**Kick-off: benchtop laser marker for tissue embedding cassettes**

Histology laboratories number each cassette before the specimen goes in. Ink and handwriting fade in the processing solvents, and a lost number is a lost patient record. Our dealers want a benchtop laser marker that stores blank cassettes, marks one on command from the laboratory's computer by USB, and hands it out.

- **Volume and price:** 200 a year. A premium product: reliability comes before the last saving.
- **Cassettes:** 40 x 28 x 6.2 mm, 2.5 g. The label face, 28 x 8 mm, slopes at 45 degrees to the base. The plastic turns black under 1064 nm light.
- **Stock:** six colours, called up in any order, at least 180 cassettes in all. The full magazine load is 1.2 kg. We sell the machine with one colour station fitted; dealers add the others.
- **Pace:** one cassette every 5 s. At least five marked ones wait in order, within reach from the front.
- **Bench space:** 360 mm wide without the extraction hose, 600 mm deep with plugs, and 500 mm under a shelf, also while refilling.
- **Mass:** 28 kg at most, for two people to lift.
- **Safety:** laser Class 1 to IEC 60825-1 in normal use. Fumes leave by the laboratory's 25 mm extraction hose.
- **Supply:** 230 V, 300 W.
- **Service:** the operator clears a jam without taking the housing off. Dealers' technicians do the rest with hand tools.

We are a sheet-metal and machining shop. At this volume we can't pay for moulds or press tools, and one fitter builds each machine alone, so everything must be reachable as it goes together.

The designer's answer:

## What the brief asks of the mechanism

- 180 cassettes in six stacks are 30 each, or 186 mm of stack. A 220 mm tube over a 6 mm plug holds 34, so six hold 204.
- A stack that fills tube and holder is 45 cassettes, 1.1 N. With friction of 0.4 above and below the lowest one, pulling it out takes about 0.9 N.
- The full magazine, 1.2 kg at 61 mm radius, has 0.0045 kg m2. Reaching 240 deg/s in 0.1 s takes 0.19 N m.
- Someone will knock a tube. I take 20 N at its top, 430 mm over the bench.

## Where six colours, a laser and a chute fit

| Choice | Taken | Rejected, and why |
|---|---|---|
| Magazine | Carousel beside a 125 mm tower | A row of six across: 6 x 50 + 125 = 425 mm, over 360. A row in depth that shifts past one feed: 300 + 250 = 550 mm, which leaves 50 for plugs |
| Label under the beam | Cassette tips onto a 45 degree slide, label level, optics upright | Cassette flat, optics tilted: it then needs another drive to leave, where the slope needs only a gate |
| Light at the feed opening | Shutter lifted by a cam on the feed | Shutter with its own solenoid: one more drive and its wiring for the same movement |
| What carries the mechanism | Plates on a base plate, placed by dowels and spigots | The welded housing: it may be 1.5 mm out, and a cassette has only 1 mm a side in its guide |

## Magazine

The holders are 48 wide and start 43.5 mm from the axis. With their rounded corners, that leaves 4.9 mm between neighbours. Each hangs by a key in a notch of the disc and lifts out by hand.

The 12 mm spindle runs in two 6001 bearings, 30 mm apart. The knock gives 20 x 335 = 6.7 N m at the circlip groove, 11.5 mm across: 45 MPa, where 303 yields at about 190. The groove's notch counts for fatigue, not for a rare knock. The upper bearing takes about 250 N, a tenth of its static rating.

A 0.42 N m stepper drives it by belt, 20 to 80 teeth: 1.68 N m holding torque, and I count on 0.8. At the holders' outer corners even 1.68 N m is only 20 N, so the open carousel can stall against a hand.

## Getting one cassette out, square

A pawl pushes the lowest cassette sideways through a 42 mm wide guide. Its 20 mm blade keeps the cassette square, and it folds under the next one on the way back. The guide's ledges lie 1.5 mm under the holder's lips, so the cassette steps down and can't catch.

The feed needs 0.9 N for the stack, 0.2 for the flap that closes the holder, and under 0.5 for the shutter. The stepper's 20-tooth pulley has a radius of 6.4 mm. Its current is set for 15 N, so a jam stalls it. Feed and output each have a stepper, 9 mm rail, carriage block and home flag of the same design.

## Slide, gate and row

The cassette slides at 45 degrees as long as friction stays under 1, and on the 30 degree lane under 0.58. The gate blade stands 7.2 mm over the slide against a 6.2 mm cassette; its solenoid draws it 8 mm, to 0.8 below the face. A spring shuts it without power.

An acetal block then pushes the cassette out onto the chute, which lies 2 mm lower. The block stops 164 mm from the chute's end: five whole cassettes, while a sixth would overhang by 4 mm.

## Beam and fume

With a 100 mm f-theta lens, half a label is 14 mm, or 0.14 rad of beam and 4 degrees of mirror. The mirrors have 10. The shelf that carries scanner and lens stands on 8 mm plates.

Nest plate, baffles and a bent front and roof make a hood round the label. The roof's 24 x 12 mm opening is the field stop. The fume fan draws through a particle and carbon cartridge and blows into the hose stub. An inductive sensor enables the laser only while the shutter is down. Coded switches on window cover and service cover open a two-channel stop circuit.

The window in the tower's front is shut by a cover of 1.5 mm sheet steel, at the cost of the view inside. Acrylic would give that view, but it must be kept from xylene and alcohol. A histology laboratory uses both every day, and a cracked pane can let laser light out.

The laser turns about 110 W into heat. Two 80 mm fans blow through its fins and out at the rear; even at 40 m3/h the air warms by only 8 K.

## Materials and processes at 200 a year

| Pieces | Material | Process, and what it asks |
|---|---|---|
| Housing walls, deck | Steel DC01, 1.5 | Laser, brake, one weldment; wide holes at the rear flange |
| Top plate, plinth top | Steel S235, 3 and 4 | Laser, then milled for the rounded edges |
| Rear panel | Galvanised DX51D, 1.5 | Laser; bare, for the earth |
| Chassis plates | 6061, 6 and 8 | Milled in one set-up; edge holes in a jig |
| Carriage blocks, arms, guide, disc | 6061 | Milled; blocks and guide need more than two set-ups |
| Spindle; pawl | 303 | Turned and ground; milled |
| Slide, chute, gate, cam, flags | 304 | Laser, bent where needed |
| Holder, shutter, baffles | 5052, black | Laser, bent |
| Pusher block; shutter roller | Acetal | Milled; turned |
| Filter holder and lid | PA12 | Nylon powder printing, as a mould wouldn't pay |

Steel chassis plates would add about 1.5 dm3 x 5.15 = 7.7 kg and take the machine over 28 kg.

Bought: laser, scanner motors, lens, controller, steppers, belts, rails, bearings, solenoid, sensors, switches, relay, supplies, fans.

## Wiring

The rear panel stands on the chassis and carries inlet, key, relay and four fuses that are changed from outside. Its USB socket leads to the marking controller; the software that takes the laboratory's commands isn't in the model yet. All the housing's wires end in one plug behind the service cover. No wire crosses a moving joint. The laser's fibre makes one half turn of 100 mm radius.

## Building and servicing it alone

1. Base plate with feet, posts, main supply and board.
2. Output axis, nest and mechanism plate, each built on the bench and set down from above.
3. Hood, filter holder, laser with its fans, optics frame, rear panel. The chassis is wired while it is open.
4. The housing comes down over it with 2.5 mm a side, held by four screws below and six behind.
5. Plug, filter, covers, chute, then the magazine.

For a jam, the operator undoes two captive screws of the service cover, which stops the machine, and one of the nest cover.

## Check against the brief

- **Six colours, 180 cassettes:** met with all stations fitted, 204. As sold, with one, it holds 34.
- **1.2 kg magazine load:** met; 0.19 N m needed, 0.8 available.
- **Five waiting:** met, 5 x 28 = 140 mm of the 164 beyond the block, open to the front.
- **5 s:** to be tested. Feed 0.95 s, output 0.7 s and half a turn of the magazine 0.75 s leave 2.6 s for sliding and marking, before ramps.
- **Width 360:** met, 325 from stop button to the holders' swing.
- **Depth 600:** met, 498 with the key in; some 141 mm remain behind the inlet for its plug.
- **Height 500:** met, 431, and 453 while a tube is lifted out.
- **28 kg:** met by estimate, 23 kg.
- **Class 1 and fume capture:** to be tested. I expect about 3 m3/h through the filter.
- **230 V, 300 W:** missed if all peaks meet, 12.8 A x 24 V = 307 W before losses. Marking without the drives takes 10.3 A, 247 W, so the control must keep the two apart. Holding current and the supply's losses are still to be added, and the whole to be tested.
- **Jam clearing:** met on the slide, by three captive screws. The guide and the lane are reached through their openings from outside; to be tested.
- **Hand tools for technicians:** met, but belts and boards need the housing off. That is the price of a one-piece weldment.
- **One fitter, no moulds or press tools:** reach in the order above is to be tried on the first machine. The PVC tube has no process yet: we need a stock section, as one of our own takes an extrusion die.
- **Cost:** not costed.

Weak spots: the magazine has no brake or encoder, only holding current and a home sensor. A sticky cassette may stop on the lane. Before release, the control must check the home flag at every pass and after every stop, and halt when the lane sensor stays covered. If a wrong colour still gets through, the spindle needs an encoder.

design.py (build123d, millimetres) builds the pieces and their assembly, and ends with product, the parts list, where each made piece names the folder of its shop programs. Its other words: bodies: what moves as one, the first standing still; joins: how the copies of a body hold; joints: a tree, each at 0 in the pose drawn; stops: copies that meet at the end of a range; couples: gears, screws, belts and cables; followers: pushed along until they touch; springs: their two ends; cables: drawn only; order: each copy with the way it comes from, and how far; show: about six seconds of the product at work; tube: a soft hose that may be pinched shut; in_place: wound, tied or threaded where it sits; yearly: how many are made in a year; spec: the ratings, loads, sizes and flows of such a product; drives: what moves each axis; tools: tool points with their payload. Part 1 of 5:

FILE: design.py
"""Benchtop laser marker for tissue embedding cassettes, with a six-station magazine."""

import math
from functools import cache

from build123d import *


# Housing
WIDTH, DEPTH, HEIGHT = 290, 436, 345
SKIRT_Z = 5  # lower edge of the walls, above the bench
SHEET = 1.5  # walls, deck and baffles; also their inside bend radius
CORNER_R = 18
TOWER_W, TOWER_Y = 125, -18
ALCOVE_Y, ALCOVE_R = 242, 8
TOP_T, TOP_EDGE_R = 3, 2
PLINTH_Z, PLINTH_TOP_T, PLINTH_TOP_Y, PLINTH_EDGE_R = 62, 4, 38, 3
BAND_Z = PLINTH_Z - PLINTH_TOP_T  # upper edge of the plinth's wall
BAND_END_Y = 24  # welded seam on the left side
CHIN_Z, CHIN_R, CHIN_END_Y = 42, 12, 9  # the doubly curved chin is a milled piece with a seam
CHIN_SCREWS = [(x, 51) for x in (35, 90)]
DECK_Y, DECK_Z = 76, 134
WALL_LAP = 4  # the tower's wall passes the deck by this much
FEED_OPENING_W, FEED_OPENING_Y, FEED_OPENING_Z, FEED_OPENING_X = 57, 145.5, 158, 133
OUTLET_Y, OUTLET_Z = 32, 80  # front corner of the opening over the chute
REAR_FLANGE, REAR_FLANGE_HOLE = 22, 7  # the wide holes let the weldment be 1.5 out
REAR_SCREWS = [(x, z) for x in (13, WIDTH - 13) for z in (70, 190, 310)]
VENT_D, VENT_PITCH, VENT_ROWS = 4.5, 10, 5
LOW_VENTS, HIGH_VENTS = (248, 48, 32), (345, 297, 14)  # middle in y and z, holes in a row; the low ones are on both sides
WINDOW_W, WINDOW_H, WINDOW_T, WINDOW_R, WINDOW_Z, WINDOW_LAP = 86, 117, SHEET, 5, 157, 9
WINDOW_SCREWS = [(u * (WINDOW_W / 2 - 5), v * (WINDOW_H / 2 - 5)) for u in (-1, 1) for v in (-1, 1)]
BUTTON_AT, BUTTON_D = (210, 20), 12
SERVICE_AT, SERVICE_OPENING, SERVICE_LAP = (86, 185), (136, 174), 16  # in the left wall: middle in y and z, size
SERVICE_SCREWS = [(0, v * (SERVICE_OPENING[1] + SERVICE_LAP) / 2) for v in (-1, 1)]
FERRULE_HOLE, FERRULE_GRIP, FERRULE_H, CAPTIVE_REACH, KNOB = 8, 0.04, 6, 8, (13, 7)  # captive M4 panel screws; knob: diameter, height
STOP_AT, STOP_D, RESET_AT = (50, 312), 16, (95, 312)  # on the left wall, at the front
LUG_W, LUG_D, LUG_T, LUG_HOLE = 24, 18, 4, 10
LUGS = [(100, SHEET, 0), (WIDTH - 50, SHEET, 0), (SHEET, 396, -90), (WIDTH - SHEET, 396, 90)]  # root and heading
EARTH_LUG = (92, TOWER_Y + SHEET, 240)  # a fifth lug, in the nose, takes the housing's own earth wire

# Cassette, chute and slide
CASSETTE_L, CASSETTE_W, CASSETTE_H = 40, 28, 6.2
LANE_ANGLE, LANE_Z, CHUTE_DROP = 30, 60, 2  # cassettes step down from the lane in the tower to the chute
LANE = Location((0, PLINTH_TOP_Y, LANE_Z), (LANE_ANGLE, 0, 0))  # y runs up the lane, z stands on it
CHUTE = Pos(0, 0, -CHUTE_DROP) * LANE
CHUTE_X, CHUTE_W, CHUTE_T, CHUTE_GAP = 122, 41.4, 2, 0.4
CHUTE_SCREWS = [(x, a) for x in (145, 265) for a in (20, 35)]
CHUTE_LEAD_IN = (8, 2)  # on the plinth top, along and across
# The slide inside the tower
TRACK_ANGLE, KNEE_A = 45, 67
KNEE = (LANE * Pos(0, KNEE_A)).position
TRACK = Location(KNEE, (TRACK_ANGLE, 0, 0))  # y runs up the slide, z stands on it
TRACK_X, TRACK_W = 75, 29  # between the nest plate and the feed guide
LEDGE_Z, LEDGE_Y = 148, 156
LIP_A, LIP_H, LANE_END = 2, 8, 43
SLIDE_W, SLIDE_FLANGE, SLIDE_LEG = 28, (16, 60, 13), (14, 30)  # flange: from, to, height; leg: from, to
SLIDE_PAWL_WAY = (55, 3)  # from here up the slide is so much narrower
LEDGE_FLANGE_Z, LEDGE_SCREW_Z, SLIDE_FOOT = 135, 140, 14
SLIDE_SCREWS = [(24, -8.5), (52, -8.5)]
GATE_S, GATE_T, GATE_W, GATE_RISE, GATE_STROKE = 7, 2, 14, 7.2, 8
GATE_SETTING = 2  # the solenoid is set so that the drawn blade stays in its slot, 0.8 under the slide's face
SOLENOID_H, SOLENOID_AXIS, SOLENOID_P, SOLENOID_EYE, SOLENOID_L, SOLENOID_CLIP = -55.5, 13.1, 20, 31.3, 39, 26.5
GATE_X, GATE_PIN_H = TRACK_X + SOLENOID_AXIS, SOLENOID_H + SOLENOID_EYE + GATE_STROKE

# Magazine
HUB_X, HUB_Y, STATIONS, MAGAZINE_ANGLE = 214, 143, 6, 7
HUB = Location((HUB_X, HUB_Y, 0))
MAGAZINE = HUB * Rot(0, 0, MAGAZINE_ANGLE)  # the loaded station looks along its -y
ROUND_PLATE_D, ROUND_PLATE_PCD, PAWL_SLOT_W = 110, 100, 14
SIGHT_SLOTS = [(-8, 23, 33), (12, 23, 12)]  # from x, to x and y, from the hub
SEAT_RING_D, SEAT_RING_BORE, SEAT_RING_T = 120, 88, 4
EMPTY_SENSOR_AT = (152, 128)
DISC_D, DISC_T, DISC_Z, DISC_BOSS_D, DISC_BOSS_H = 86, 20, 191, 36, 8
KEYHOLE_R, KEYHOLE_D, KEYHOLE_NECK, KEYHOLE_FILLET, KEY_PLAY = 33, 10, 6, 2.2, 0.1
KEY_LEAD_IN = 1.2  # with the chamfer of the notch, the key finds its way from 1.5 aside
DISC_HOLE_D, DISC_SCREW_R, DISC_SCREW_SINK = 8, 12.5, 16
COLUMN_Z, COLUMN_FOOT, COLUMN_STEM_D, COLUMN_COLLAR = DECK_Z + 1, (36, 6), 24, (42, 20)
COLUMN_SET_SCREWS = (177, 185)
HOLDER_R, HOLDER_W, HOLDER_D, HOLDER_T = 43.5, 48, 35.5, 2
HOLDER_Z, HOLDER_H, HOLDER_SLOT, HOLDER_LIP, HOLDER_OUTLET = 148, 83, 20, 12, 7
HOLDER_MID = -HOLDER_R - HOLDER_D / 2
TAB_SCREW, TAB_T, SIGHT_NOTCH, PAWL_NOTCH = (15, 16), 1, (6.5, 8), (23, 7)
TAB_OUTLINE = [(4.5, 4.5), (-4, 4.5), (-12, -4), (-12, -9.5), (-5, -9.5), (4.5, -2)]  # about its screw
TUBE_W, TUBE_D, TUBE_WALL, TUBE_R, TUBE_L, TUBE_Z = 43.4, 31, 0.8, 2.2, 220, 210.5
KEY_SCREWS, KEY_HEAD = (195, 213.5), (14, 6)
TUBE_STOP_X, TUBE_STOP_L, TUBE_STOP_ANGLE, LANCE_W = (7, 15), 8.5, 8, 1.5  # two tongues, bent in from the holder's back
PLUG_H, PLUG_GRIP, PULL_TAB, STACK_COUNT = 6, 0.3, (-9.5, 3, 40), 34
# Spindle in two 6001 bearings
SPINDLE_D, SPINDLE_Z, SPINDLE_FLAT, SPINDLE_THREAD = 12, 53, 0.5, (4, 10.5)
SLIP_BORE = SPINDLE_D + 0.02
SPINDLE_L = DISC_Z + DISC_T + DISC_BOSS_H - 1 - SPINDLE_Z
BEARING_D, BEARING_W, BEARING_Z, BEARING_SPAN = 28, 8, 57, 30
BEARING_TOP, SPACER_D = BEARING_Z + BEARING_SPAN + BEARING_W, BEARING_D - 0.1
SHAFT_CLIP, BORE_CLIP = (11.5, 1, 1.1), (29.4, 1.2, 1.3)  # groove diameter, ring, groove width: DIN 471 and 472
CARTRIDGE_D, CARTRIDGE_FLANGE, CARTRIDGE_SHOULDER, CARTRIDGE_SCREW_R = 36, (56, 6), (25, 2), 22.5
CARTRIDGE_ANGLES = (90, 210, 330)
VANE_R, FLAG_T, FLAG_W = 20, 1, 12

# Frame
PLATE, OPTICS_PLATE = 6, 8
FOOT_H, FOOT_SEAT, BASE_GAP = 10, 2.8, 2.5
FLOOR_Z = FOOT_H + PLATE
FEET = [(30, 45), (WIDTH - 30, 45), (45, 400), (WIDTH - 45, 400)]
MECH_Z, POST_D, POST_THREAD = 100, 12, (5, 12)
PILOT_D, PILOT_L, PILOT_PLAY = 8, 2, 0.08
POST_L = MECH_Z - PLATE - FLOOR_Z
MECH_OUTLINE = [(106, 82), (286, 82), (286, 244), (94, 244), (94, 174), (106, 174)]
MECH_POSTS = [(160, 92), (276, 142), (276, 232), (112, 237)]
LASER_POSTS = [(x, y) for x in (30, WIDTH - 30) for y in (268, 422)]
DOWEL_D, DOWEL_L, DOWEL_TIGHT, DOWEL_FREE, DOWEL_SLOT = 3, 10, 2.98, 3.02, 1
OUTPUT_Y, OUTPUT_RAIL_Z = 100, 30  # the carriage block runs 2 over the base plate
OUTPUT_OUTLINE = [(4, FLOOR_Z), (147, FLOOR_Z), (147, 79), (50, 79), (50, 88), (4, 88)]
OUTPUT_FEET, OUTPUT_DOWELS = (62, 132), (22, 118)
NEST_X, NEST_FRONT, NEST_BACK, NEST_TOP = TRACK_X - PLATE, 82, 170, 208
NEST_OUTLINE = [(110, FLOOR_Z), (NEST_BACK, FLOOR_Z), (NEST_BACK, NEST_TOP), (NEST_FRONT, NEST_TOP), (NEST_FRONT, 82), (110, 82)]
NEST_FEET, NEST_DOWELS = (118, 162), (130, 150)
NEST_SENSORS = [(TRACK, 20, 3.5), (LANE, 60, 3.5)]
SENSOR_D, SENSOR_L, SENSOR_NUT = 6, 30, 2  # M6 x 0.75
NEST_OPENING_Y, NEST_OPENING_Z, NEST_OPENING_R, NEST_OPENING_EDGE = (96, 159), (124, 194), 6, 0.8
NEST_SILL, NEST_STEP_Z = 8, 158  # the opening's lower edge stays over the cassettes on the slide and on the ledge
NEST_COVER_Y, NEST_COVER_Z, NEST_COVER_T, NEST_COVER_PLAY, NEST_COVER_SCREW = (94, 162), (122, 198), 3, 0.3, (142, 136)
BEAM_STOP_Z, BEAM_STOP_SCREWS, BEAM_STOP_ROOF_SCREW, BEAM_STOP_SLOT, BEAM_STOP_GAP = 96, (105, 121), 160, 1, 0.3
FIELD_STOP = (24, 12)  # in the nest's roof: it passes the beam to a label of 28 x 8, and little more
ROOF_W, ROOF_FRONT = 54, 94  # under the lens the roof is wider than all that the mirrors can reach
FEED_BAFFLE_Z, FEED_BAFFLE_SCREWS = (LEDGE_Z + 1, NEST_TOP - BEAM_STOP_GAP), (162, 190)
BAFFLE_GAP = 0.5  # the baffles stand back from the feed guide's inner face, on either side of it
SIDE_BAFFLE_X, SIDE_BAFFLE_SCREWS, SIDE_BAFFLE_FOOT = TRACK_X + TRACK_W + BAFFLE_GAP, [(118, 90), (118, 114)], (82, 118.8)
SIDE_BAFFLE_TOP, SIDE_BAFFLE_NOSE = NEST_TOP - BAFFLE_GAP, (33, 56, 12.5)  # nose: from and to along the lane, and its height over it

# Feed guide and shutter; outlines in y and z
GUIDE_X, GUIDE_L, GUIDE_MOUTH, GUIDE_MOUTH_TOP = TRACK_X + TRACK_W, 17, 8, 156  # the mouth stands out through the feed opening
GUIDE_W, GUIDE_FLOOR, GUIDE_ROOF, GUIDE_R, GUIDE_FORK_WAY = 42, 148.5, 159.5, 3.5, 12
GUIDE_LEAD_IN, GUIDE_LEAD_ANGLE, GUIDE_EDGE = 3, 30, 0.8
SLIT_LEAD_IN = 1.5  # beyond the shutter's slit, which a cassette crosses nose down while its tail is still on the holder's lips
GUIDE_FRONT, GUIDE_BACK, GUIDE_TOP, GUIDE_ARM = 119, 168, 168, (230, 128, 142)  # arm: end, underside, top
GUIDE_RELIEF_X, GUIDE_BOSS_Y = 115.5, 217  # the arm stands back from the shutter's screws, up to the boss for its pin
GUIDE_OUTLINE = [(GUIDE_FRONT, MECH_Z), (HUB_Y, MECH_Z), (HUB_Y, GUIDE_ARM[1]), GUIDE_ARM[:2], GUIDE_ARM[::2],
                 (GUIDE_BACK, GUIDE_ARM[2]), (GUIDE_BACK, GUIDE_TOP), (GUIDE_FRONT, GUIDE_TOP)]
GUIDE_SCREW, GUIDE_DOWELS = (117, 128), [(110, 128), (124, 128)]
SHUTTER_X, SHUTTER_AT, SHUTTER_SLIT, SHUTTER_SILL, SHUTTER_SWING = 112, (224, 135), 3.5, 133, 23
SHUTTER_SENSOR_AT, SHUTTER_SENSOR_Z, SHUTTER_SENSOR_GAP, TARGET_W, TARGET_ROOT = (117.5, 104), 120, 0.8, 11, -9
TARGET_Y = [SHUTTER_SENSOR_AT[1] - SHUTTER_AT[0] + u * TARGET_W / 2 for u in (-1, 1)]  # from here on, about the shutter's pin
SHUTTER_OUTLINE = [(TARGET_Y[0], TARGET_ROOT), (TARGET_Y[1], TARGET_ROOT), (-109, SHUTTER_SILL - SHUTTER_AT[1]), (-75, SHUTTER_SILL - SHUTTER_AT[1]), (-71, -0.5),
                   (-12, -0.5), (-12, 8), (-54, 29), (-105, 29), (TARGET_Y[0], 1)]
SHUTTER_SCREWS, SHUTTER_SCREW_HOLE = [(-40, 3.5), (-16, 3.5)], 3.2  # ISO 273, fine
# Shoulder screws: shoulder and its length, thread and its length, neck and its length, head and its height
SHUTTER_PIN = {"d": 5, "length": 20, "m": 4, "reach": 8, "neck": (3, 2), "head": (9, 4)}
ROLLER_PIN = {"d": 4, "length": 10, "m": 3, "reach": 7, "neck": (2.2, 1.5), "head": (7, 3)}
BUSH_D, BUSH_L, BUSH_FLANGE, END_PLAY = 7, 5, (11, 1), 0.2
LEVER_W, LEVER_R, LEVER_L, LEVER_NOSE = SHUTTER_PIN["length"] - 2 * BUSH_FLANGE[1] - END_PLAY, 7, 44, 4.5
ROLLER_X, ROLLER_AT, ROLLER_TILT = 105, (-28.5, -14.5), 6  # its axis comes level as the lever rises
ROLLER_R, ROLLER_W, ROLLER_L, ROLLER_NECK, ROLLER_BORE = 6, 6, ROLLER_PIN["length"] - END_PLAY, 7, 4.1
CAM_T, CAM_Y, CAM_TRACK, CAM_TAPER = 1.5, (180, 202), (190, 200), (155, 170)  # places along x hold with the feed at home
CAM_DWELL, CAM_RAMP, CAM_RAMP_L = (140.5, 126), 20, 37  # the ramp's upper end in x and z, its angle and length

# Fume filter
FILTER_X, FILTER_Y, FILTER_Z, FILTER_WALL, FILTER_LID_T = (11, 102), (23, NEST_FRONT - SHEET), (154, 234), 2, 3
FILTER_BED_Z, FILTER_BED_H, FILTER_RIM, FILTER_PLAY, FILTER_BOSS_H = 180, 40, 4, 0.3, 9
SUCTION_X, SUCTION_Z = (77, FILTER_X[1] - FILTER_WALL), (FILTER_Z[0] + FILTER_WALL, FILTER_BED_Z - FILTER_WALL)  # over the highest beam that the slide throws forward
FILTER_RIB, FILTER_SCREWS = (7, 93, 204), [(88, z) for z in (163, 194)]  # rib: thickness, rear edge, top
FILTER_EAR, INSERT_D, INSERT_L = 10, 5, 6
LID_SCREWS = [(sum(FILTER_Y) / 2, z) for z in (FILTER_Z[0] - FILTER_EAR / 2, FILTER_Z[1] - FILTER_BOSS_H / 2)]
BLOWER_R, BLOWER_T, BLOWER_INLET, BLOWER_REACH, BLOWER_OUTLET, BLOWER_EARS = 24.5, 15, 32, 26, 19.5, [(-20, -20), (20, 20)]  # 50 x 15 radial fan
BLOWER_AT = (FILTER_X[0] + BLOWER_REACH, sum(FILTER_Y) / 2)
EXHAUST_AT, NOZZLE_D, NOZZLE_BORE, NOZZLE_L = (BLOWER_AT[1] + BLOWER_R - BLOWER_OUTLET / 2, FILTER_Z[1] + BLOWER_T / 2), 23, 19, 9
FUME_BAR = 0.0025  # the most that the fan gives
HOSE_STUB_D, HOSE_STUB_L = 25, 24  # for a 25 mm extraction hose
HOSE_STUB_AT = (EXHAUST_AT[0] - SERVICE_AT[0], EXHAUST_AT[1] - SERVICE_AT[1])

# Belts and pusher axes
BELT_PITCH, BELT_W, BELT_BACK, BELT_LAND = 2, 6, 0.38, 0.25  # GT2
BELT_TOOTH = [(0.22, 0.7), (0.48, 0.47), (0.68, 0)]
MOTOR_TEETH, SPINDLE_TEETH = 20, 80
MAGAZINE_BELT_TEETH, FEED_BELT_TEETH, OUTPUT_BELT_TEETH = 116, 150, 130
MAGAZINE_BELT_ANGLE, MOTOR_SLOT = -38, 3
MOTOR_S, MOTOR_L, MOTOR_P, MOTOR_PILOT, MOTOR_SHAFT = 42.3, 40, 31, 22, 5  # NEMA 17
MOTOR_SOCKET = (0, -MOTOR_S / 2 - 4, 5 - MOTOR_L)
PULLEY_LIFT, PULLEY_HUB, BELT_LIFT = 2, 7, 13.5
RAIL_W, RAIL_H, RAIL_PITCH = 9, 6.5, 20  # miniature rail 9
CARRIAGE_L, CARRIAGE_W, CARRIAGE_H = 29, 20, 10
CARRIAGE_SCREWS = [(u, v) for u in (-5, 5) for v in (-7.5, 7.5)]
BUFFER_D, IDLER_SPACER = 10, 9
BELT_V, FLAG_V, FLAG_TIP = 28, 44, 5  # from the rail, across; from the plate
BLOCK_L, BLOCK_TOP, BLOCK_GRIP = 24, 24, 5.5
CLAMP_SCREWS, CLAMP_T, END_SCREWS = [(-6, 20.5), (6, 20.5)], 4.5, [(0, 14), (14, 14)]
SLOT_SENSOR_P, SLOT_SENSOR_T, HOME_U, BUFFER_GRIP, RAIL_GRIP, IDLER_W = 20, 3, 6, 6.5, 3, 9
# Each axis: x along the rail, y toward the belt, z off the plate; the origin lies under the carriage at home.
FEED = {"at": Location((198.5, 184, MECH_Z)), "stroke": -71, "idler": -98, "teeth": FEED_BELT_TEETH}  # the pawl ends 28.7 from the nest plate
OUTPUT = {"at": Location((34, OUTPUT_Y, OUTPUT_RAIL_Z), (90, 0, 0)), "stroke": 52, "idler": -22, "teeth": OUTPUT_BELT_TEETH}
FEED_ARM_T, OUTPUT_ARM_T = 10, 5
FEED_ARM_X = FEED["at"].position.X - BLOCK_L / 2 - CAM_T - FEED_ARM_T
OUTPUT_ARM_X = OUTPUT["at"].position.X - BLOCK_L / 2 - OUTPUT_ARM_T
FEED_ARM = [(138, 110.5), (202, 110.5), (202, 122), (148, 122), (148, 144), (138, 144)]
FEED_ARM_CORNERS = [2, 1, 2, 4, 1, 1]
OUTPUT_ARM = [(74, 24), (89.5, 24), (89.5, 48), (78, 48), (70, 80), (65, 88), (38, 72), (42, 63)]
PAWL_Z, PAWL_T, PAWL_FOLD, PAWL_STOP, PAWL_PLAY, FORK_Z = 140, 3, 56, (2, -6), 0.2, 124
PAWL_FACE, BLADE_W, BLADE_T, BLADE_Z = -5.3, 20, 1.5, (9.5, 13)
PAWL_OUTLINE = [(PAWL_FACE, BLADE_Z[1]), (PAWL_FACE, -1), (-7.5, -3.5), (-7.5, -9), (5, -15), (16, -5), (4.5, 3.5), (1.5, 6), (1.5, 13.5), (PAWL_FACE + BLADE_T, BLADE_Z[1])]
PAWL_CORNERS = [0, 3.5, 3, 4, 4, 3, 0, 3.5, 0.5, 0]
PAWL = Location((FEED_ARM_X + FEED_ARM_T / 2, HUB_Y, PAWL_Z), (90, 0, 0))
PUSHER_L, PUSHER_SECTION, PUSHER_SCREWS, PUSHER_LEAD_IN = 52, (4, 40, 1.5, 10.5), (12, 32), 1

# Optics
LENS_X, LENS_Y, BEAM_Z, MIRROR_GAP = 90, 125, 289, 13
BEAM_X = LENS_X - MIRROR_GAP
SHELF_Z, SHELF_Y, TOWER_REACH = 263, (92, 290), 121  # in the tower, only what passes its openings stands further right
SHELF_TOP, SHELF_CABLE_WAY = SHELF_Z + OPTICS_PLATE, (47, 178)
SPINE_X, RIB_Y = 7, 246
SPINE_OUTLINE = [(160, FLOOR_Z), (RIB_Y + OPTICS_PLATE, FLOOR_Z), (RIB_Y + OPTICS_PLATE, SHELF_Z), (96, SHELF_Z), (96, 250), (160, 240)]
SPINE_FEET, SPINE_FOOT_DOWELS, SPINE_HEADS, SPINE_HEAD_DOWELS = (170, 244), (186, 228), (136, 190, 244), (152, 216)
RIB_SCREWS, RIB_SIDE_SCREWS, RIB_WINDOWS, RIB_BAR = (40, 108), (70, 132, 230), [(34, 122), (142, 240)], 16
LENS_THREAD, LENS_D, LENS_L, LENS_Z, LENS_LOCK_T = 39, 46, 16, 254, 3  # M39 x 1; the lens is focused 3 mm either way
LENS_RING_D, LENS_RING_H, LENS_RING_FLANGE, LENS_RING_SCREW_R, LENS_RING_ANGLES = 46, OPTICS_PLATE - 0.2, (60, 3), 26.5, (90, 210, 330)
SCANNER, SCANNER_H, SCANNER_ROOM, SCANNER_ROOM_H = (-32, 26, -26, 26), 44, (-23, 13, -13, 14), 31
SCANNER_SCREWS, SCANNER_DOWELS, SCANNER_GRIP = [(x, y) for x in (-26, 20) for y in (-20, 20)], [(-28, 0), (23, 12)], 14
GALVO_D, GALVO_L, GALVO_REACH, GALVO_GRIP = 16, 32, 13, 13
BEAM_TUBE_D, BEAM_TUBE_BORE, BEAM_TUBE_L, BEAM_TUBE_SEAT, BEAM_TUBE_PLAY = 20, 14.5, 30, 4, 0.06
HEAD_D, HEAD_L, HEAD_BOOT, HEAD_NOSE, HEAD_PLAY = 26, 110, 9, 14, 0.04
HEAD_Y = LENS_Y + SCANNER[3] - BEAM_TUBE_SEAT + BEAM_TUBE_L
HEAD_CLAMP_Y, HEAD_CLAMP_W, HEAD_CLAMP_T, HEAD_CLAMP_P, HEAD_CLAMP_ROW, HEAD_CLAMP_GAP, HEAD_CLAMP_R = 222, 46, 40, 36, 28, 2, 1.5
LASER_AT, LASER_FIBRE, LASER_SIZE, LASER_FLANGE = (WIDTH / 2, 345), (92, -50, 76), (210, 170, 66), (246, 6)
FIN_X, FIN_COUNT, FIN_PITCH, FIN_GROOVE, FIN_H = LASER_AT[0] - 12, 17, 10, 7, 16
LASER_TOP, LASER_PLUG = FLOOR_Z + POST_L + LASER_SIZE[2], (30, -60, -6)  # the control plug: its reach, from and to in y
SHROUD_T, SHROUD_W, SHROUD_FLANGE, SHROUD_FAN_Y, SHROUD_FAN_P = 2, 186, 18, 305, 82
SHROUD_FOAM, SHROUD_FOAM_GAP, SHROUD_SLOT = (15, 3), 2, 2  # the strip is squeezed by a third
SHROUD_FRONT, SHROUD_FEET = LASER_AT[1] - LASER_SIZE[1] / 2 - SHROUD_FOAM_GAP, [(FIN_X + u * (SHROUD_W / 2 - 5), SHROUD_FAN_Y) for u in (-1, 1)]
SHROUD_FANS, SHROUD_SCREWS = [(FIN_X + u * SHROUD_FAN_P / 2, SHROUD_FAN_Y) for u in (-1, 1)], [(FIN_X + u * 60, LASER_TOP + 11) for u in (-1, 1)]

# Electrics
BOARD_AT, BOARD_L, BOARD_W, BOARD_T, BOARD_INSET, STANDOFF_L = (195, 212), 140, 84, 1.6, 4, 6
BOARD_HOLES = [(u * (BOARD_L / 2 - BOARD_INSET), v * (BOARD_W / 2 - BOARD_INSET)) for u in (-1, 1) for v in (-1, 1)]
PANEL_Y, PANEL_INSET, PANEL_Z, PANEL_FEET = DEPTH - 2 * SHEET, 6, (8, HEIGHT - TOP_T - 2), (60, 145, 230)
PANEL = Plane.XZ.offset(-PANEL_Y).location  # on the inner face of the rear panel
SUPPLY_24 = {"on": Pos(0, 0, FLOOR_Z), "at": (145, 330), "size": (215, 115, 30), "holes": [(u, v) for u in (-75, 75) for v in (-25, 25)], "thread": 4, "ends": 9, "pitch": 9.5, "step": 17}
SUPPLY_15 = {"on": PANEL, "at": (86, 289), "size": (129, 98, 38), "holes": [(-39, 0), (39, 0)], "thread": 3, "ends": 5, "pitch": 9.5, "step": 17}
RELAY_AT, RELAY_SIZE, RELAY_P, RELAY_FOOT = (246, 256), (22.5, 99, 114), 114, 3
RELAY_SCREWS = [(RELAY_AT[0], RELAY_AT[1] + v * RELAY_P / 2) for v in (-1, 1)]
# Terminals of the relay: across, underside (-1) or top (1), from the panel
RELAY_TERMINALS = {"laser in": (7.5, -1, 76), "drives in": (2.5, -1, 76), "mirrors in": (-2.5, -1, 76), "0 V": (-7.5, -1, 76),
                   "laser out": (7.5, -1, 98), "drives out": (2.5, -1, 98), "mirrors out": (-2.5, -1, 98), "lamp": (-7.5, -1, 98),
                   "key": (-7.5, 1, 76), "channels": (0, 1, 98), "reset": (5, 1, 76)}
EARTH_AT, EARTH_WAYS, TERMINAL_T, TERMINAL_L = (215, 398), (180, 0, 90), 0.75, 16
BOND_WAYS, WASHER_T, EARTH_NUT_H, PANEL_WASHER = (0, -90), 0.5, 3.2, (4.3, 12, 1.6)
HARNESS_AT, HARNESS_P, HARNESS_SIZE, HARNESS_EAR, HARNESS_PLUG, HARNESS_GRIP = (138, 113), 36, (27, 12, 16), 3, 12, 0.04  # on the nest plate, behind the service cover
# Keyed connectors of the motion board: x, y, ways, pitch (JST XH and VH)
CONNECTORS = {"Solenoid": (-54, -35, 2, 2.5), "Output home": (-42, -35, 3, 2.5), "Lane sensor": (-29, -35, 3, 2.5), "Nest sensor": (-16, -35, 3, 2.5),
              "Output motor": (-2, -35, 4, 2.5), "Empty sensor": (12, -35, 3, 2.5), "Magazine home": (25, -35, 3, 2.5), "Button": (37, -35, 2, 2.5),
              "Magazine motor": (50, -35, 4, 2.5), "Link": (-51, 35, 4, 2.5), "Fume fan": (-38, 35, 2, 2.5), "Left fan": (-27, 35, 2, 2.5),
              "Right fan": (-16, 35, 2, 2.5), "Feed home": (-4, 35, 3, 2.5), "Feed motor": (10, 35, 4, 2.5), "Power": (46, 34, 4, 3.96)}
PLUG_TOP = 10
CONTROLLER_AT, CONTROLLER_SIZE = (203, 72), (78, 80)
CONTROLLER_HOLES = [(u * (CONTROLLER_SIZE[0] / 2 - BOARD_INSET), v * (CONTROLLER_SIZE[1] / 2 - BOARD_INSET)) for u in (-1, 1) for v in (-1, 1)]
CONTROLLER_PLUGS = {"mirror 1": (-14, 33), "mirror 2": (0, 33), "usb": (20, 33), "laser": (30, 12), "link": (30, -20)}
CONTROLLER_PLUG_H = 11
DRIVERS, DRIVER_P, DRIVER_T = [(203, 150), (203, 215)], 64, 3
DRIVER_PLUGS, DRIVER_PLUG_H = [(-19, 16), (-2, 0), (19, 0)], 18  # galvanometer, signal, supply
SWITCH_SIZE, SWITCH_P, SWITCH_FACE, SWITCH_HOLES, ACTUATOR_T = (36, 26, 13), 22, 10, 27, 7  # face and holes are measured from the outside of the wall
SWITCH_PLATE, SWITCH_PLATE_T, SWITCH_RISE, SERVICE_SWITCH_Y = (36, 34), 4, 1.5, 42
FAN_80 = {"side": 80, "pitch": 71.5, "bore": 76.4, "hub": 35, "arms": 4}
FAN_T, FAN_FLANGE = 25, 4
INLET_AT, KEY_AT, USB_AT, BOND_AT = (236, 62), (200, 296), (60, 205), (186, 84)
FUSES = {"Laser": 6.3, "Drive": 4, "Mirror": 5, "Control": 2}  # amps
FUSE_AT, FUSE_PITCH, FUSE_THREAD, FUSE_FLAT, FUSE_FLANGE, FUSE_DEPTH = (164, 60), 24, 12, 5.4, 2.5, 22
FUSE_SIZE, FUSE_CAP_THREAD, FUSE_CAP_REACH, FUSE_NUT_H = (5.2, 20), 9, 8, 4  # IEC 60127, 5 x 20
FUSE_HOLES = [(FUSE_AT[0] - k * FUSE_PITCH, FUSE_AT[1]) for k in range(len(FUSES))]
FUSE_TABS = {"in": (0, -33), "out": (5, -27)}  # height over the axis, tip
INLET_P, INLET_T, USB_P, USB_DEPTH, KEY_DEPTH, STOP_DEPTH = 40, 3, 29, 28, 45, 34
ROCKER_AT = (0, 14, 2)
INLET_TABS = {"live": (-5, 17.5), "neutral": (5, 17.5), "earth": (0, -11.5)}

# ISO metric coarse threads
PITCH = {2: 0.4, 3: 0.5, 4: 0.7, 5: 0.8}
CLEAR = {2: 2.4, 3: 3.4, 4: 4.5, 5: 5.5}
WIDE_M4 = 4.8  # ISO 273, coarse
CLINCH = {3: (4.2, 6.3, 1.5), 4: (5.4, 7.9, 2)}  # hole, body, height
LEAD_IN, CHAMFER, SPIGOT_PLAY = 0.3, 0.5, 0.02
X, Y, Z = Vector(1, 0, 0), Vector(0, 1, 0), Vector(0, 0, 1)
UP, DOWN = (Align.CENTER, Align.CENTER, Align.MIN), (Align.CENTER, Align.CENTER, Align.MAX)


def seat(at, out):
    """A place on a face, with z pointing out of it."""
    return Plane(origin=at, z_dir=out).location


def frame(at, x, z):
    return Plane(origin=at, x_dir=x, z_dir=z).location


def polar(r, angle):
    return r * math.cos(math.radians(angle)), r * math.sin(math.radians(angle))


def yz(place, *at):
    """Side view of a point that is given in the frame of the lane or the slide."""
    p = (place * Pos(0, *at)).position
    return p.Y, p.Z


def pitch_radius(teeth):
    return teeth * BELT_PITCH / (2 * math.pi)


def belt_centres(first, second, teeth):
    """Distance between two pulleys that a belt of so many teeth fits."""
    r1, r2, centres = pitch_radius(first), pitch_radius(second), teeth
    for _ in range(20):
        lean = math.asin((r1 - r2) / centres)
        centres = (teeth * BELT_PITCH - r1 * (math.pi + 2 * lean) - r2 * (math.pi - 2 * lean)) / (2 * math.cos(lean))
    return centres


def span(x0, x1, y0, y1, mode=Mode.ADD, r=0):
    """A rectangle between two corners, in the open sketch."""
    with Locations(((x0 + x1) / 2, (y0 + y1) / 2)):
        if r:
            RectangleRounded(abs(x1 - x0), abs(y1 - y0), r, mode=mode)
        else:
            Rectangle(abs(x1 - x0), abs(y1 - y0), mode=mode)


def block(x0, x1, y0, y1, z0, z1, mode=Mode.ADD):
    """A box between two corners, in the open part."""
    with Locations(((x0 + x1) / 2, (y0 + y1) / 2, (z0 + z1) / 2)):
        Box(abs(x1 - x0), abs(y1 - y0), abs(z1 - z0), mode=mode)


def outline(points, radii=()):
    """A polygon whose corners are rounded by the radii, one for each point."""
    with BuildSketch() as shape:
        Polygon(*points, align=None)
        for point, r in zip(points, radii):
            if r:
                fillet(shape.vertices().sort_by_distance((*point, 0))[0], r)
    return shape.sketch if shape.sketch.faces()[0].normal_at().Z > 0 else Sketch([-shape.sketch.face()])


def bent_section(points, thick, radii=None):
    """Section of a bent strip. The points run along one face, the metal lies to their left; radii are inside radii."""
    path = [Vector(*p) for p in points]
    ways = [(b - a).normalized() for a, b in zip(path, path[1:])]
    lefts = [Z.cross(w) for w in ways]
    mitres = [lefts[0], *((a + b) / (1 + a.dot(b)) for a, b in zip(lefts, lefts[1:])), lefts[-1]]
    far = [p + m * thick for p, m in zip(path, mitres)]
    radii = radii or [thick] * (len(path) - 2)
    turns = [a.cross(b).Z > 0 for a, b in zip(ways, ways[1:])]
    near_r = [0, *(r + thick * left for r, left in zip(radii, turns)), 0]
    far_r = [0, *(r + thick * (not left) for r, left in zip(radii, turns)), 0]
    return outline([(p.X, p.Y) for p in path + far[::-1]], near_r + far_r[::-1])


def drilled(places, d, depth):
    with Locations(*places):
        Cylinder(d / 2, depth, align=DOWN, mode=Mode.SUBTRACT)


def tapped(places, d, depth):
    """Blind threads, drilled four pitches deeper."""
    drilled(places, d, depth)
    drilled(places, d - PITCH[d], depth + 4 * PITCH[d])


def reamed(places, d, depth, blind=True):
    """Reamed or bored holes with a lead-in."""
    drilled(places, d, depth)
    if blind:
        drilled(places, round(d) - 0.1, depth + 1)
    with Locations(*places):
        Cone(d / 2, d / 2 + LEAD_IN, LEAD_IN, align=DOWN, mode=Mode.SUBTRACT)


def turned(profile):
    """A body of revolution about z from radii and heights, in the open part."""
    revolve(Plane.XZ * outline(profile), Axis.Z)


def pair(at, pitch):
    """Two holes along x about a point."""
    return [(at[0] - pitch / 2, at[1]), (at[0] + pitch / 2, at[1])]


def square(at, pitch):
    return [(x, y + v * pitch / 2) for x, y in pair(at, pitch) for v in (-1, 1)]


def about(at, offsets):
    return [(at[0] + u, at[1] + v) for u, v in offsets]


def on(places, z, out=Z):
    return [seat((x, y, z), out) for x, y in places]


# Places that follow from the sizes
BLOCK_SIDE = BELT_V - pitch_radius(MOTOR_TEETH) - BELT_BACK
DOWEL_DEPTH = DOWEL_L / 2 + 1
GUIDE_BOSS_X = SHUTTER_X - SHEET / 2 + BUSH_FLANGE[1] + END_PLAY / 2
ROLLER_SEAT = about(ROLLER_AT, [polar(ROLLER_W / 2 - ROLLER_L - END_PLAY / 2, ROLLER_TILT)])[0]
ROLLER_HOLE = seat((*ROLLER_SEAT, ROLLER_X - SHUTTER_X + SHEET / 2), (*polar(1, ROLLER_TILT), 0))  # in the lever
CAM_TIP = about(CAM_DWELL, [polar(-CAM_RAMP_L, CAM_RAMP)])[0]
NEST_MID = NEST_X + PLATE / 2
CARTRIDGE_Z = BEARING_Z - CARTRIDGE_SHOULDER[1]
CARTRIDGE_SCREWS = [polar(CARTRIDGE_SCREW_R, a) for a in CARTRIDGE_ANGLES]
SPINDLE_GROOVES = (BEARING_Z - SHAFT_CLIP[2] - SPINDLE_Z, BEARING_TOP - SPINDLE_Z, COLUMN_Z - SHAFT_CLIP[1] - SPINDLE_Z)
PULLEY_SCREW_Z = MECH_Z + PULLEY_LIFT + PULLEY_HUB / 2
SPINDLE_FLATS = [(PULLEY_SCREW_Z - 3 - SPINDLE_Z, PULLEY_SCREW_Z + 3 - SPINDLE_Z), (COLUMN_SET_SCREWS[0] - 5 - SPINDLE_Z, COLUMN_SET_SCREWS[1] + 5 - SPINDLE_Z)]
MAGAZINE_MOTOR_AT = about((HUB_X, HUB_Y), [polar(belt_centres(SPINDLE_TEETH, MOTOR_TEETH, MAGAZINE_BELT_TEETH), MAGAZINE_BELT_ANGLE)])[0]
MAGAZINE_HOME = (HUB_X - VANE_R, HUB_Y)
ROUND_PLATE_SCREWS = [polar(ROUND_PLATE_PCD / 2, a) for a in range(45, 360, 90)]
SLIDE_HIPS = [yz(LANE, a, -4 * SHEET) for a in SLIDE_LEG]
SLIDE_FOOT_SCREW = (TOWER_REACH + SLIDE_FOOT / 2, round((SLIDE_HIPS[0][0] + SLIDE_HIPS[1][0]) / 2))
SOLENOID_SCREWS = [yz(TRACK, GATE_S, SOLENOID_H + side * SOLENOID_P / 2) for side in (-1, 1)]
LUG_SCREWS = [about((x, y), [polar(LUG_HOLE, 90 + heading)])[0] for x, y, heading in LUGS]
SPINE_MID, RIB_MID = SPINE_X + OPTICS_PLATE / 2, RIB_Y + OPTICS_PLATE / 2
UPRIGHT_FEET = [(x, OUTPUT_Y + PLATE / 2) for x in OUTPUT_FEET] + [(NEST_MID, y) for y in NEST_FEET]
OPTICS_FEET = [(SPINE_MID, y) for y in SPINE_FEET] + [(x, RIB_MID) for x in RIB_SCREWS]
BASE_DOWELS = [(x, OUTPUT_Y + PLATE / 2) for x in OUTPUT_DOWELS] + [(NEST_MID, y) for y in NEST_DOWELS] + [(SPINE_MID, y) for y in SPINE_FOOT_DOWELS]
SHELF_SCREWS = [(SPINE_MID, y) for y in SPINE_HEADS] + [(x, RIB_MID) for x in RIB_SCREWS]
SHELF_DOWELS = [(SPINE_MID, y) for y in SPINE_HEAD_DOWELS]
DRIVER_SCREWS = [hole for at in DRIVERS for hole in pair(at, DRIVER_P)]
LENS_AT, BEAM_H = (LENS_X, LENS_Y), BEAM_Z - SHELF_TOP
LENS_RING_SCREWS = [polar(LENS_RING_SCREW_R, a) for a in LENS_RING_ANGLES]
HEAD_CLAMP_FEET = pair((BEAM_X, HEAD_CLAMP_Y), HEAD_CLAMP_P)
HEAD_CLAMP_DOWELS, HEAD_CLAMP_SCREWS = [[(x, y + v * HEAD_CLAMP_ROW / 2) for v in (-1, 1)] for x, y in HEAD_CLAMP_FEET]
GALVO_SEATS = [frame((-MIRROR_GAP, 0, BEAM_H + GALVO_REACH), (1, -1, 0), -Z), frame((0, -GALVO_REACH, BEAM_H), (1, 0, -1), Y)]  # in the scanner block
GALVO_SET_SCREWS = [((SCANNER[0], 0, SCANNER_H - GALVO_GRIP / 2), -X, -SCANNER[0] - MIRROR_GAP - GALVO_D / 2),
                    ((0, SCANNER[2] + GALVO_GRIP / 2, SCANNER_H), Z, SCANNER_H - BEAM_H - GALVO_D / 2)]  # mouth, its way, wall

# ---------------------------------------------------------------- Housing: one weldment, dressed and powder coated, and what is screwed to it

def chute_bed(y):
    """Height of the slope that the chute lies on."""
    return LANE_Z - CHUTE_DROP + (y - PLINTH_TOP_Y) * math.tan(math.radians(LANE_ANGLE)) - CHUTE_T / math.cos(math.radians(LANE_ANGLE))


def vents(x, *fields):
    """Rows of holes through the side wall whose left face lies at x, in the open part."""
    with BuildSketch(Plane.YZ.offset(x)) as holes:
        for y, z, count in fields:
            with Locations((y, z)):
                with GridLocations(VENT_PITCH, VENT_PITCH, count, VENT_ROWS):
                    Circle(VENT_D / 2)
    extrude(holes.sketch, SHEET, mode=Mode.SUBTRACT)


def make_tower_wrap():
    """Vented left wall, tower and alcove wall from one blank."""
    plan = [(REAR_FLANGE, DEPTH), (0, DEPTH), (0, TOWER_Y), (TOWER_W, TOWER_Y), (TOWER_W, ALCOVE_Y), (WIDTH - SHEET, ALCOVE_Y)]
    foot, behind = DECK_Z - WALL_LAP, DECK_Y + WALL_LAP
    outlet_top = OUTLET_Z + (DECK_Y - OUTLET_Y) * math.tan(math.radians(LANE_ANGLE))
    under_wall = [(OUTLET_Y, 0), (ALCOVE_Y + 5, 0), (ALCOVE_Y + 5, foot), (behind, foot), (behind, outlet_top), (DECK_Y, outlet_top), (OUTLET_Y, OUTLET_Z)]
    with BuildPart() as wrap:
        with BuildSketch(Plane.XY.offset(SKIRT_Z)):
            add(bent_section(plan, SHEET, [SHEET, CORNER_R - SHEET, CORNER_R - SHEET, ALCOVE_R]))
        extrude(amount=HEIGHT - TOP_T - SKIRT_Z)
        block(-1, TOWER_W + 1, TOWER_Y - 1, BAND_END_Y, 0, BAND_Z, Mode.SUBTRACT)  # the tower stands on the plinth
        block(TOWER_W / 2, TOWER_W + 1, BAND_END_Y, OUTLET_Y, 0, BAND_Z, Mode.SUBTRACT)
        with BuildSketch(Plane.YZ.offset(TOWER_W / 2)):
            Polygon(*under_wall, align=None)
            span(FEED_OPENING_Y - FEED_OPENING_W / 2, FEED_OPENING_Y + FEED_OPENING_W / 2, 0, FEED_OPENING_Z, r=1)
        extrude(amount=WIDTH, mode=Mode.SUBTRACT)
        with BuildSketch(Plane.XZ.offset(-TOWER_Y)):
            with Locations((TOWER_W / 2, WINDOW_Z)):
                RectangleRounded(WINDOW_W - 2 * WINDOW_LAP, WINDOW_H - 2 * WINDOW_LAP, WINDOW_R)
                with Locations(*WINDOW_SCREWS):
                    Circle(CLINCH[3][0] / 2)
        extrude(amount=-SHEET, mode=Mode.SUBTRACT)
        vents(0, LOW_VENTS)
        with BuildSketch(Plane.YZ):
            with Locations(SERVICE_AT):
                RectangleRounded(*SERVICE_OPENING, WINDOW_R)
                with Locations(*SERVICE_SCREWS):
                    Circle(CLINCH[4][0] / 2)
            for at, d in ((STOP_AT, STOP_D), (RESET_AT, BUTTON_D)):
                with Locations(at):
                    Circle(d / 2 + 0.2)
        extrude(amount=SHEET, mode=Mode.SUBTRACT)
        drilled([seat((x, DEPTH, z), Y) for x, z in REAR_SCREWS if x < WIDTH / 2], REAR_FLANGE_HOLE, SHEET)
    return wrap.part


def make_side_wrap():
    """Plinth front and vented right wall from one blank."""
    plan = [(0, BAND_END_Y), (0, 0), (WIDTH, 0), (WIDTH, DEPTH), (WIDTH - REAR_FLANGE, DEPTH)]
    steps = [(-1, BAND_Z), (PLINTH_TOP_Y, BAND_Z), (PLINTH_TOP_Y, chute_bed(PLINTH_TOP_Y)), (DECK_Y, chute_bed(DECK_Y)),
             (DECK_Y, DECK_Z), (ALCOVE_Y, DECK_Z), (ALCOVE_Y, HEIGHT), (-1, HEIGHT)]
    with BuildPart() as wrap:
        with BuildSketch(Plane.XY.offset(SKIRT_Z)):
            add(bent_section(plan, SHEET, [CORNER_R - SHEET, CORNER_R - SHEET, SHEET]))
        extrude(amount=HEIGHT - TOP_T - SKIRT_Z)
        with BuildSketch(Plane.YZ):
            add(outline(steps, [0, 0, 0, 0, 2 * SHEET]))
        extrude(amount=WIDTH, mode=Mode.SUBTRACT)
        vents(WIDTH - SHEET, LOW_VENTS, HIGH_VENTS)
        drilled([seat((x, 0, z), -Y) for x, z in CHIN_SCREWS], CLEAR[4], SHEET)
        drilled([seat((x, DEPTH, z), Y) for x, z in REAR_SCREWS if x > WIDTH / 2], REAR_FLANGE_HOLE, SHEET)
    return wrap.part


def make_top_plate():
    plan = [(0, TOWER_Y), (TOWER_W, TOWER_Y), (TOWER_W, ALCOVE_Y), (WIDTH, ALCOVE_Y), (WIDTH, DEPTH), (0, DEPTH)]
    with BuildPart() as plate:
        with BuildSketch():
            add(outline(plan, [CORNER_R, CORNER_R, ALCOVE_R, 0, 2 * SHEET, 2 * SHEET]))
        extrude(amount=TOP_T)
        fillet(plate.edges().group_by(Axis.Z)[-1], TOP_EDGE_R)
    return plate.part


def make_plinth_top():
    """Its rear edge is the lower guide of the cassettes on the chute."""
    along, across = CHUTE_LEAD_IN
    plan = [(TOWER_W, 0), (WIDTH, 0), (WIDTH, PLINTH_TOP_Y), (TOWER_W + along, PLINTH_TOP_Y), (TOWER_W, PLINTH_TOP_Y - across)]
    with BuildPart() as plate:
        with BuildSketch():
            add(outline(plan, [0, CORNER_R]))
        extrude(amount=PLINTH_TOP_T)
        fillet([e for e in plate.edges().group_by(Axis.Z)[-1] if e.center().X > TOWER_W + 1 and e.center().Y < PLINTH_TOP_Y - across], PLINTH_EDGE_R)
        drilled(on([BUTTON_AT], PLINTH_TOP_T), BUTTON_D + 0.4, PLINTH_TOP_T)
    return plate.part

def make_deck():
    side = [(ALCOVE_Y, DECK_Z), (DECK_Y, DECK_Z), (DECK_Y, chute_bed(DECK_Y)), (PLINTH_TOP_Y, chute_bed(PLINTH_TOP_Y))]
    with BuildPart() as deck:
        with BuildSketch(Plane.YZ.offset(TOWER_W)):
            add(bent_section(side, SHEET))
        extrude(amount=WIDTH - SHEET - TOWER_W)
        with BuildSketch(Plane.XY.offset(DECK_Z)):
            span(TOWER_W, TOWER_W + ALCOVE_R, ALCOVE_Y - ALCOVE_R, ALCOVE_Y)
            with Locations((TOWER_W + ALCOVE_R, ALCOVE_Y - ALCOVE_R)):
                Circle(ALCOVE_R, mode=Mode.SUBTRACT)
            span(TOWER_W - 2, FEED_OPENING_X, FEED_OPENING_Y - FEED_OPENING_W / 2, FEED_OPENING_Y + FEED_OPENING_W / 2, r=1)
            span(TOWER_W, HUB_X, HUB_Y - PAWL_SLOT_W / 2, HUB_Y + PAWL_SLOT_W / 2)
            with Locations((HUB_X, HUB_Y)):
                Circle(ROUND_PLATE_D / 2 + 0.5)
            with Locations(EMPTY_SENSOR_AT):
                Circle(2.5)
        extrude(amount=-SHEET, mode=Mode.SUBTRACT)
        drilled([CHUTE * Pos(x, a, -CHUTE_T) for x, a in CHUTE_SCREWS], CLINCH[3][0], SHEET)
    return deck.part


def make_seat_ring():
    """Welded under the deck, it carries the round plate"""
    with BuildPart() as ring:
        with BuildSketch():
            Circle(SEAT_RING_D / 2)
            Circle(SEAT_RING_BORE / 2, mode=Mode.SUBTRACT)
            span(-SEAT_RING_D, 0, -PAWL_SLOT_W / 2 - 1, PAWL_SLOT_W / 2 + 1, Mode.SUBTRACT)
            with Locations(*ROUND_PLATE_SCREWS):
                Circle(2 / 2, mode=Mode.SUBTRACT)
        extrude(amount=SEAT_RING_T)
    return ring.part


def make_lug():
    """Welded inside the walls: four stand on the base plate, and one takes the earth wire. The threads are made after welding"""
    with BuildPart() as lug:
        with BuildSketch():
            add(outline([(-LUG_W / 2, 0), (LUG_W / 2, 0), (LUG_W / 2, LUG_D), (-LUG_W / 2, LUG_D)], [0, 0, 4, 4]))
        extrude(amount=LUG_T)
        drilled(on([(0, LUG_HOLE)], LUG_T), 4, LUG_T)
    return lug.part


def make_switch_plate():
    """Welded inside the wall, over the window and over the service opening; a cover switch hangs under it"""
    w, d = SWITCH_PLATE
    with BuildPart() as plate:
        with BuildSketch():
            add(outline([(-w / 2, SHEET), (w / 2, SHEET), (w / 2, d), (-w / 2, d)], [0, 0, 4, 4]))
        extrude(amount=SWITCH_PLATE_T)
        drilled(on(pair((0, SWITCH_HOLES), SWITCH_P), SWITCH_PLATE_T), 4, SWITCH_PLATE_T)
    return plate.part


def chin_plan():
    return outline([(0, TOWER_Y), (TOWER_W, TOWER_Y), (TOWER_W, BAND_END_Y), (0, BAND_END_Y)], [CORNER_R, CORNER_R])


def make_chin():
    """The rounded underside of the tower's nose."""
    with BuildPart() as chin:
        with BuildSketch():
            add(chin_plan())
        extrude(amount=BAND_Z - CHIN_Z)
        fillet([e for e in chin.edges().group_by(Axis.Z)[0] if e.center().Y < BAND_END_Y - 1], CHIN_R)
        with BuildSketch():
            span(0, WIDTH, 0, DEPTH, r=CORNER_R)
            span(-1, WIDTH, CHIN_END_Y, DEPTH)
        extrude(amount=BAND_Z, mode=Mode.SUBTRACT)
        tapped([seat((x, 0, z - CHIN_Z), Y) for x, z in CHIN_SCREWS], 4, 7.5)
    return chin.part


def make_round_plate():
    with BuildPart() as plate:
        with BuildSketch():
            Circle(ROUND_PLATE_D / 2)
            Circle(SPINDLE_D / 2 + 4, mode=Mode.SUBTRACT)
            span(-ROUND_PLATE_D, 0, -PAWL_SLOT_W / 2, PAWL_SLOT_W / 2, Mode.SUBTRACT)  # it runs on under the column, so that the plate slides in under the pawl
            for x0, x1, y in SIGHT_SLOTS:
                span(x0, x1, y - 4, y + 4, Mode.SUBTRACT, 1)
        extrude(amount=SHEET)
        with Locations(*on(ROUND_PLATE_SCREWS, SHEET)):
            CounterSinkHole(CLEAR[2] / 2, 4.48 / 2, counter_sink_angle=90)  # ISO 10642 M2
    return plate.part


def make_window_cover():
    """Of steel, as the laboratory's solvents would crack a clear pane, and laser light could get out"""
    with BuildPart() as cover:
        with BuildSketch():
            RectangleRounded(WINDOW_W, WINDOW_H, WINDOW_R)
            with Locations(*WINDOW_SCREWS):
                Circle(3.6 / 2, mode=Mode.SUBTRACT)
        extrude(amount=WINDOW_T)
    return cover.part


def make_service_cover():
    """It comes off by two captive screws, and its switch stops the machine. Behind it are the nest's cover, the lens, the filter and the housing's plug"""
    with BuildPart() as cover:
        with BuildSketch():
            RectangleRounded(*[side + 2 * SERVICE_LAP for side in SERVICE_OPENING], WINDOW_R)
            with Locations(HOSE_STUB_AT):
                Circle(HOSE_STUB_D / 2 + 0.1, mode=Mode.SUBTRACT)
        extrude(amount=-SHEET)
        reamed(on(SERVICE_SCREWS, -SHEET, -Z), FERRULE_HOLE, SHEET, blind=False)
    return cover.part


def make_hose_stub():
    """Welded into the service cover, so that the extraction hose stays on while the cover is off"""
    with BuildPart() as stub:
        with BuildSketch():
            Circle(HOSE_STUB_D / 2)
            Circle(HOSE_STUB_D / 2 - SHEET, mode=Mode.SUBTRACT)
        extrude(amount=-HOSE_STUB_L)
    return stub.part


def make_chute():
    with BuildPart() as chute:
        with BuildSketch():
            span(CHUTE_X, WIDTH, CHUTE_GAP, CHUTE_GAP + CHUTE_W, r=1)
        extrude(amount=-CHUTE_T)
        with Locations(*CHUTE_SCREWS):
            CounterSinkHole(2, 6.72 / 2, counter_sink_angle=90)  # ISO 10642 M3
    return chute.part


def fuse_section(play):
    """A fuse holder's threaded neck, with the flat that keeps it from turning."""
    with BuildSketch() as section:
        Circle(FUSE_THREAD / 2 + play)
        span(-FUSE_THREAD, FUSE_THREAD, -FUSE_THREAD, -FUSE_FLAT - play, Mode.SUBTRACT)
    return section.sketch


def make_rear_panel():
    """Seen from inside. It stands on the chassis, so that its wiring is finished before the housing comes down behind it"""
    with BuildPart() as panel:
        with BuildSketch():
            span(PANEL_INSET, WIDTH - PANEL_INSET, *PANEL_Z, r=3)
            with Locations(*REAR_SCREWS):
                Circle(CLINCH[4][0] / 2, mode=Mode.SUBTRACT)
            with Locations(*SHROUD_SCREWS, *RELAY_SCREWS, BOND_AT):
                Circle(CLEAR[4] / 2, mode=Mode.SUBTRACT)
            with Locations(*about(SUPPLY_15["at"], SUPPLY_15["holes"]), *[(x, FOOT_H + PLATE / 2) for x in PANEL_FEET]):
                Circle(CLEAR[3] / 2, mode=Mode.SUBTRACT)
            with Locations((FIN_X, LASER_TOP - FIN_H / 2)):
                with GridLocations(FIN_PITCH, 0, FIN_COUNT, 1):
                    RectangleRounded(FIN_GROOVE, FIN_H + 2, 1, mode=Mode.SUBTRACT)  # the air leaves the laser's fins here
            with Locations(INLET_AT):
                RectangleRounded(27.5, 47.5, 2, mode=Mode.SUBTRACT)  # IEC 60320 C14
                with GridLocations(INLET_P, 0, 2, 1):
                    Circle(CLEAR[3] / 2, mode=Mode.SUBTRACT)
            with Locations(KEY_AT):
                Circle(22.5 / 2, mode=Mode.SUBTRACT)  # IEC 60947-5-1, 22 mm with notch
                Rectangle(3.4, 13, align=(Align.CENTER, Align.MIN), mode=Mode.SUBTRACT)
            with Locations(*FUSE_HOLES):
                add(fuse_section(0.15), mode=Mode.SUBTRACT)
            with Locations(USB_AT):
                RectangleRounded(13, 12, 1, mode=Mode.SUBTRACT)  # USB type B
                with GridLocations(USB_P, 0, 2, 1):
                    Circle(CLEAR[3] / 2, mode=Mode.SUBTRACT)
        extrude(amount=-SHEET)
    return panel.part


def make_fin_shroud():
    """It roofs the laser's fins, and a foam strip on its flange shuts their front ends: the fans' air has no way but along them and out at the back.
    The rear panel places it; its slots and the foam take up its length"""
    side = [(SHROUD_FRONT, LASER_TOP - SHROUD_FLANGE), (SHROUD_FRONT, LASER_TOP), (PANEL_Y, LASER_TOP), (PANEL_Y, LASER_TOP + SHROUD_FLANGE)]
    with BuildPart() as shroud:
        with BuildSketch(Plane.YZ.offset(FIN_X)):
            add(bent_section(side, SHROUD_T))
        extrude(amount=SHROUD_W / 2, both=True)
        drilled(on(SHROUD_FANS, LASER_TOP + SHROUD_T), FAN_80["bore"], SHROUD_T)
        with Locations(*on([hole for at in SHROUD_FANS for hole in square(at, FAN_80["pitch"])], LASER_TOP, -Z)):
            CounterSinkHole(CLEAR[3] / 2, 6.72 / 2, SHROUD_T, 90)  # ISO 10642 M3, flush on the fins
        drilled([seat((x, PANEL_Y, z), Y) for x, z in SHROUD_SCREWS], CLINCH[4][0], SHROUD_T)
        with BuildSketch(Plane.XY.offset(LASER_TOP)):
            with Locations(*SHROUD_FEET):
                SlotCenterToCenter(SHROUD_SLOT, CLEAR[3], rotation=90)
        extrude(amount=SHROUD_T, mode=Mode.SUBTRACT)
    return shroud.part


# ---------------------------------------------------------------- Magazine

def keyhole(play, reach):
    """A station's notch in the disc, or with play the key that hangs in it; it opens toward -y."""
    with BuildSketch() as shape:
        with Locations((0, -KEYHOLE_R)):
            Circle(KEYHOLE_D / 2 - play)
        span(play - KEYHOLE_NECK / 2, KEYHOLE_NECK / 2 - play, -reach, -KEYHOLE_R)
        fillet([v for v in shape.vertices() if -reach + 1 < v.Y < -KEYHOLE_R - 1], KEYHOLE_FILLET + play)
    return shape.sketch


def make_hub_disc():
    with BuildPart() as disc:
        with BuildSketch():
            Circle(DISC_D / 2)
            with PolarLocations(0, STATIONS):
                add(keyhole(0, DISC_D), mode=Mode.SUBTRACT)
            with PolarLocations(KEYHOLE_R + 1, STATIONS):
                Circle(DISC_HOLE_D / 2, mode=Mode.SUBTRACT)
        extrude(amount=DISC_T)
        chamfer(disc.faces().sort_by(Axis.Z)[-1].outer_wire().edges(), CHAMFER)
        Cylinder(DISC_BOSS_D / 2, DISC_T + DISC_BOSS_H, align=UP)
        reamed([seat((0, 0, 0), -Z)], SLIP_BORE, DISC_T + DISC_BOSS_H, blind=False)
        with Locations((0, 0, DISC_T + DISC_BOSS_H)):
            with PolarLocations(DISC_SCREW_R, 3, 30):
                CounterBoreHole(CLEAR[4] / 2, 7.5 / 2, DISC_SCREW_SINK)
    return disc.part


def make_column():
    """Its foot covers the hole in the round plate, and stands on a circlip that gives the holders their height."""
    (foot_d, foot_h), (collar_d, collar_h), top = COLUMN_FOOT, COLUMN_COLLAR, DISC_Z - COLUMN_Z
    profile = [(0, 0), (foot_d / 2, 0), (foot_d / 2, foot_h), (COLUMN_STEM_D / 2, foot_h), (COLUMN_STEM_D / 2, top - collar_h),
               (collar_d / 2, top - collar_h), (collar_d / 2, top), (0, top)]
    with BuildPart() as column:
        turned(profile)
        reamed([seat((0, 0, 0), -Z)], SLIP_BORE, top, blind=False)
        tapped(on([polar(DISC_SCREW_R, a) for a in (30, 150, 270)], top), 4, 9)
        drilled([seat((0, collar_d / 2, z - COLUMN_Z), Y) for z in COLUMN_SET_SCREWS], 4, collar_d / 2)
    return column.part
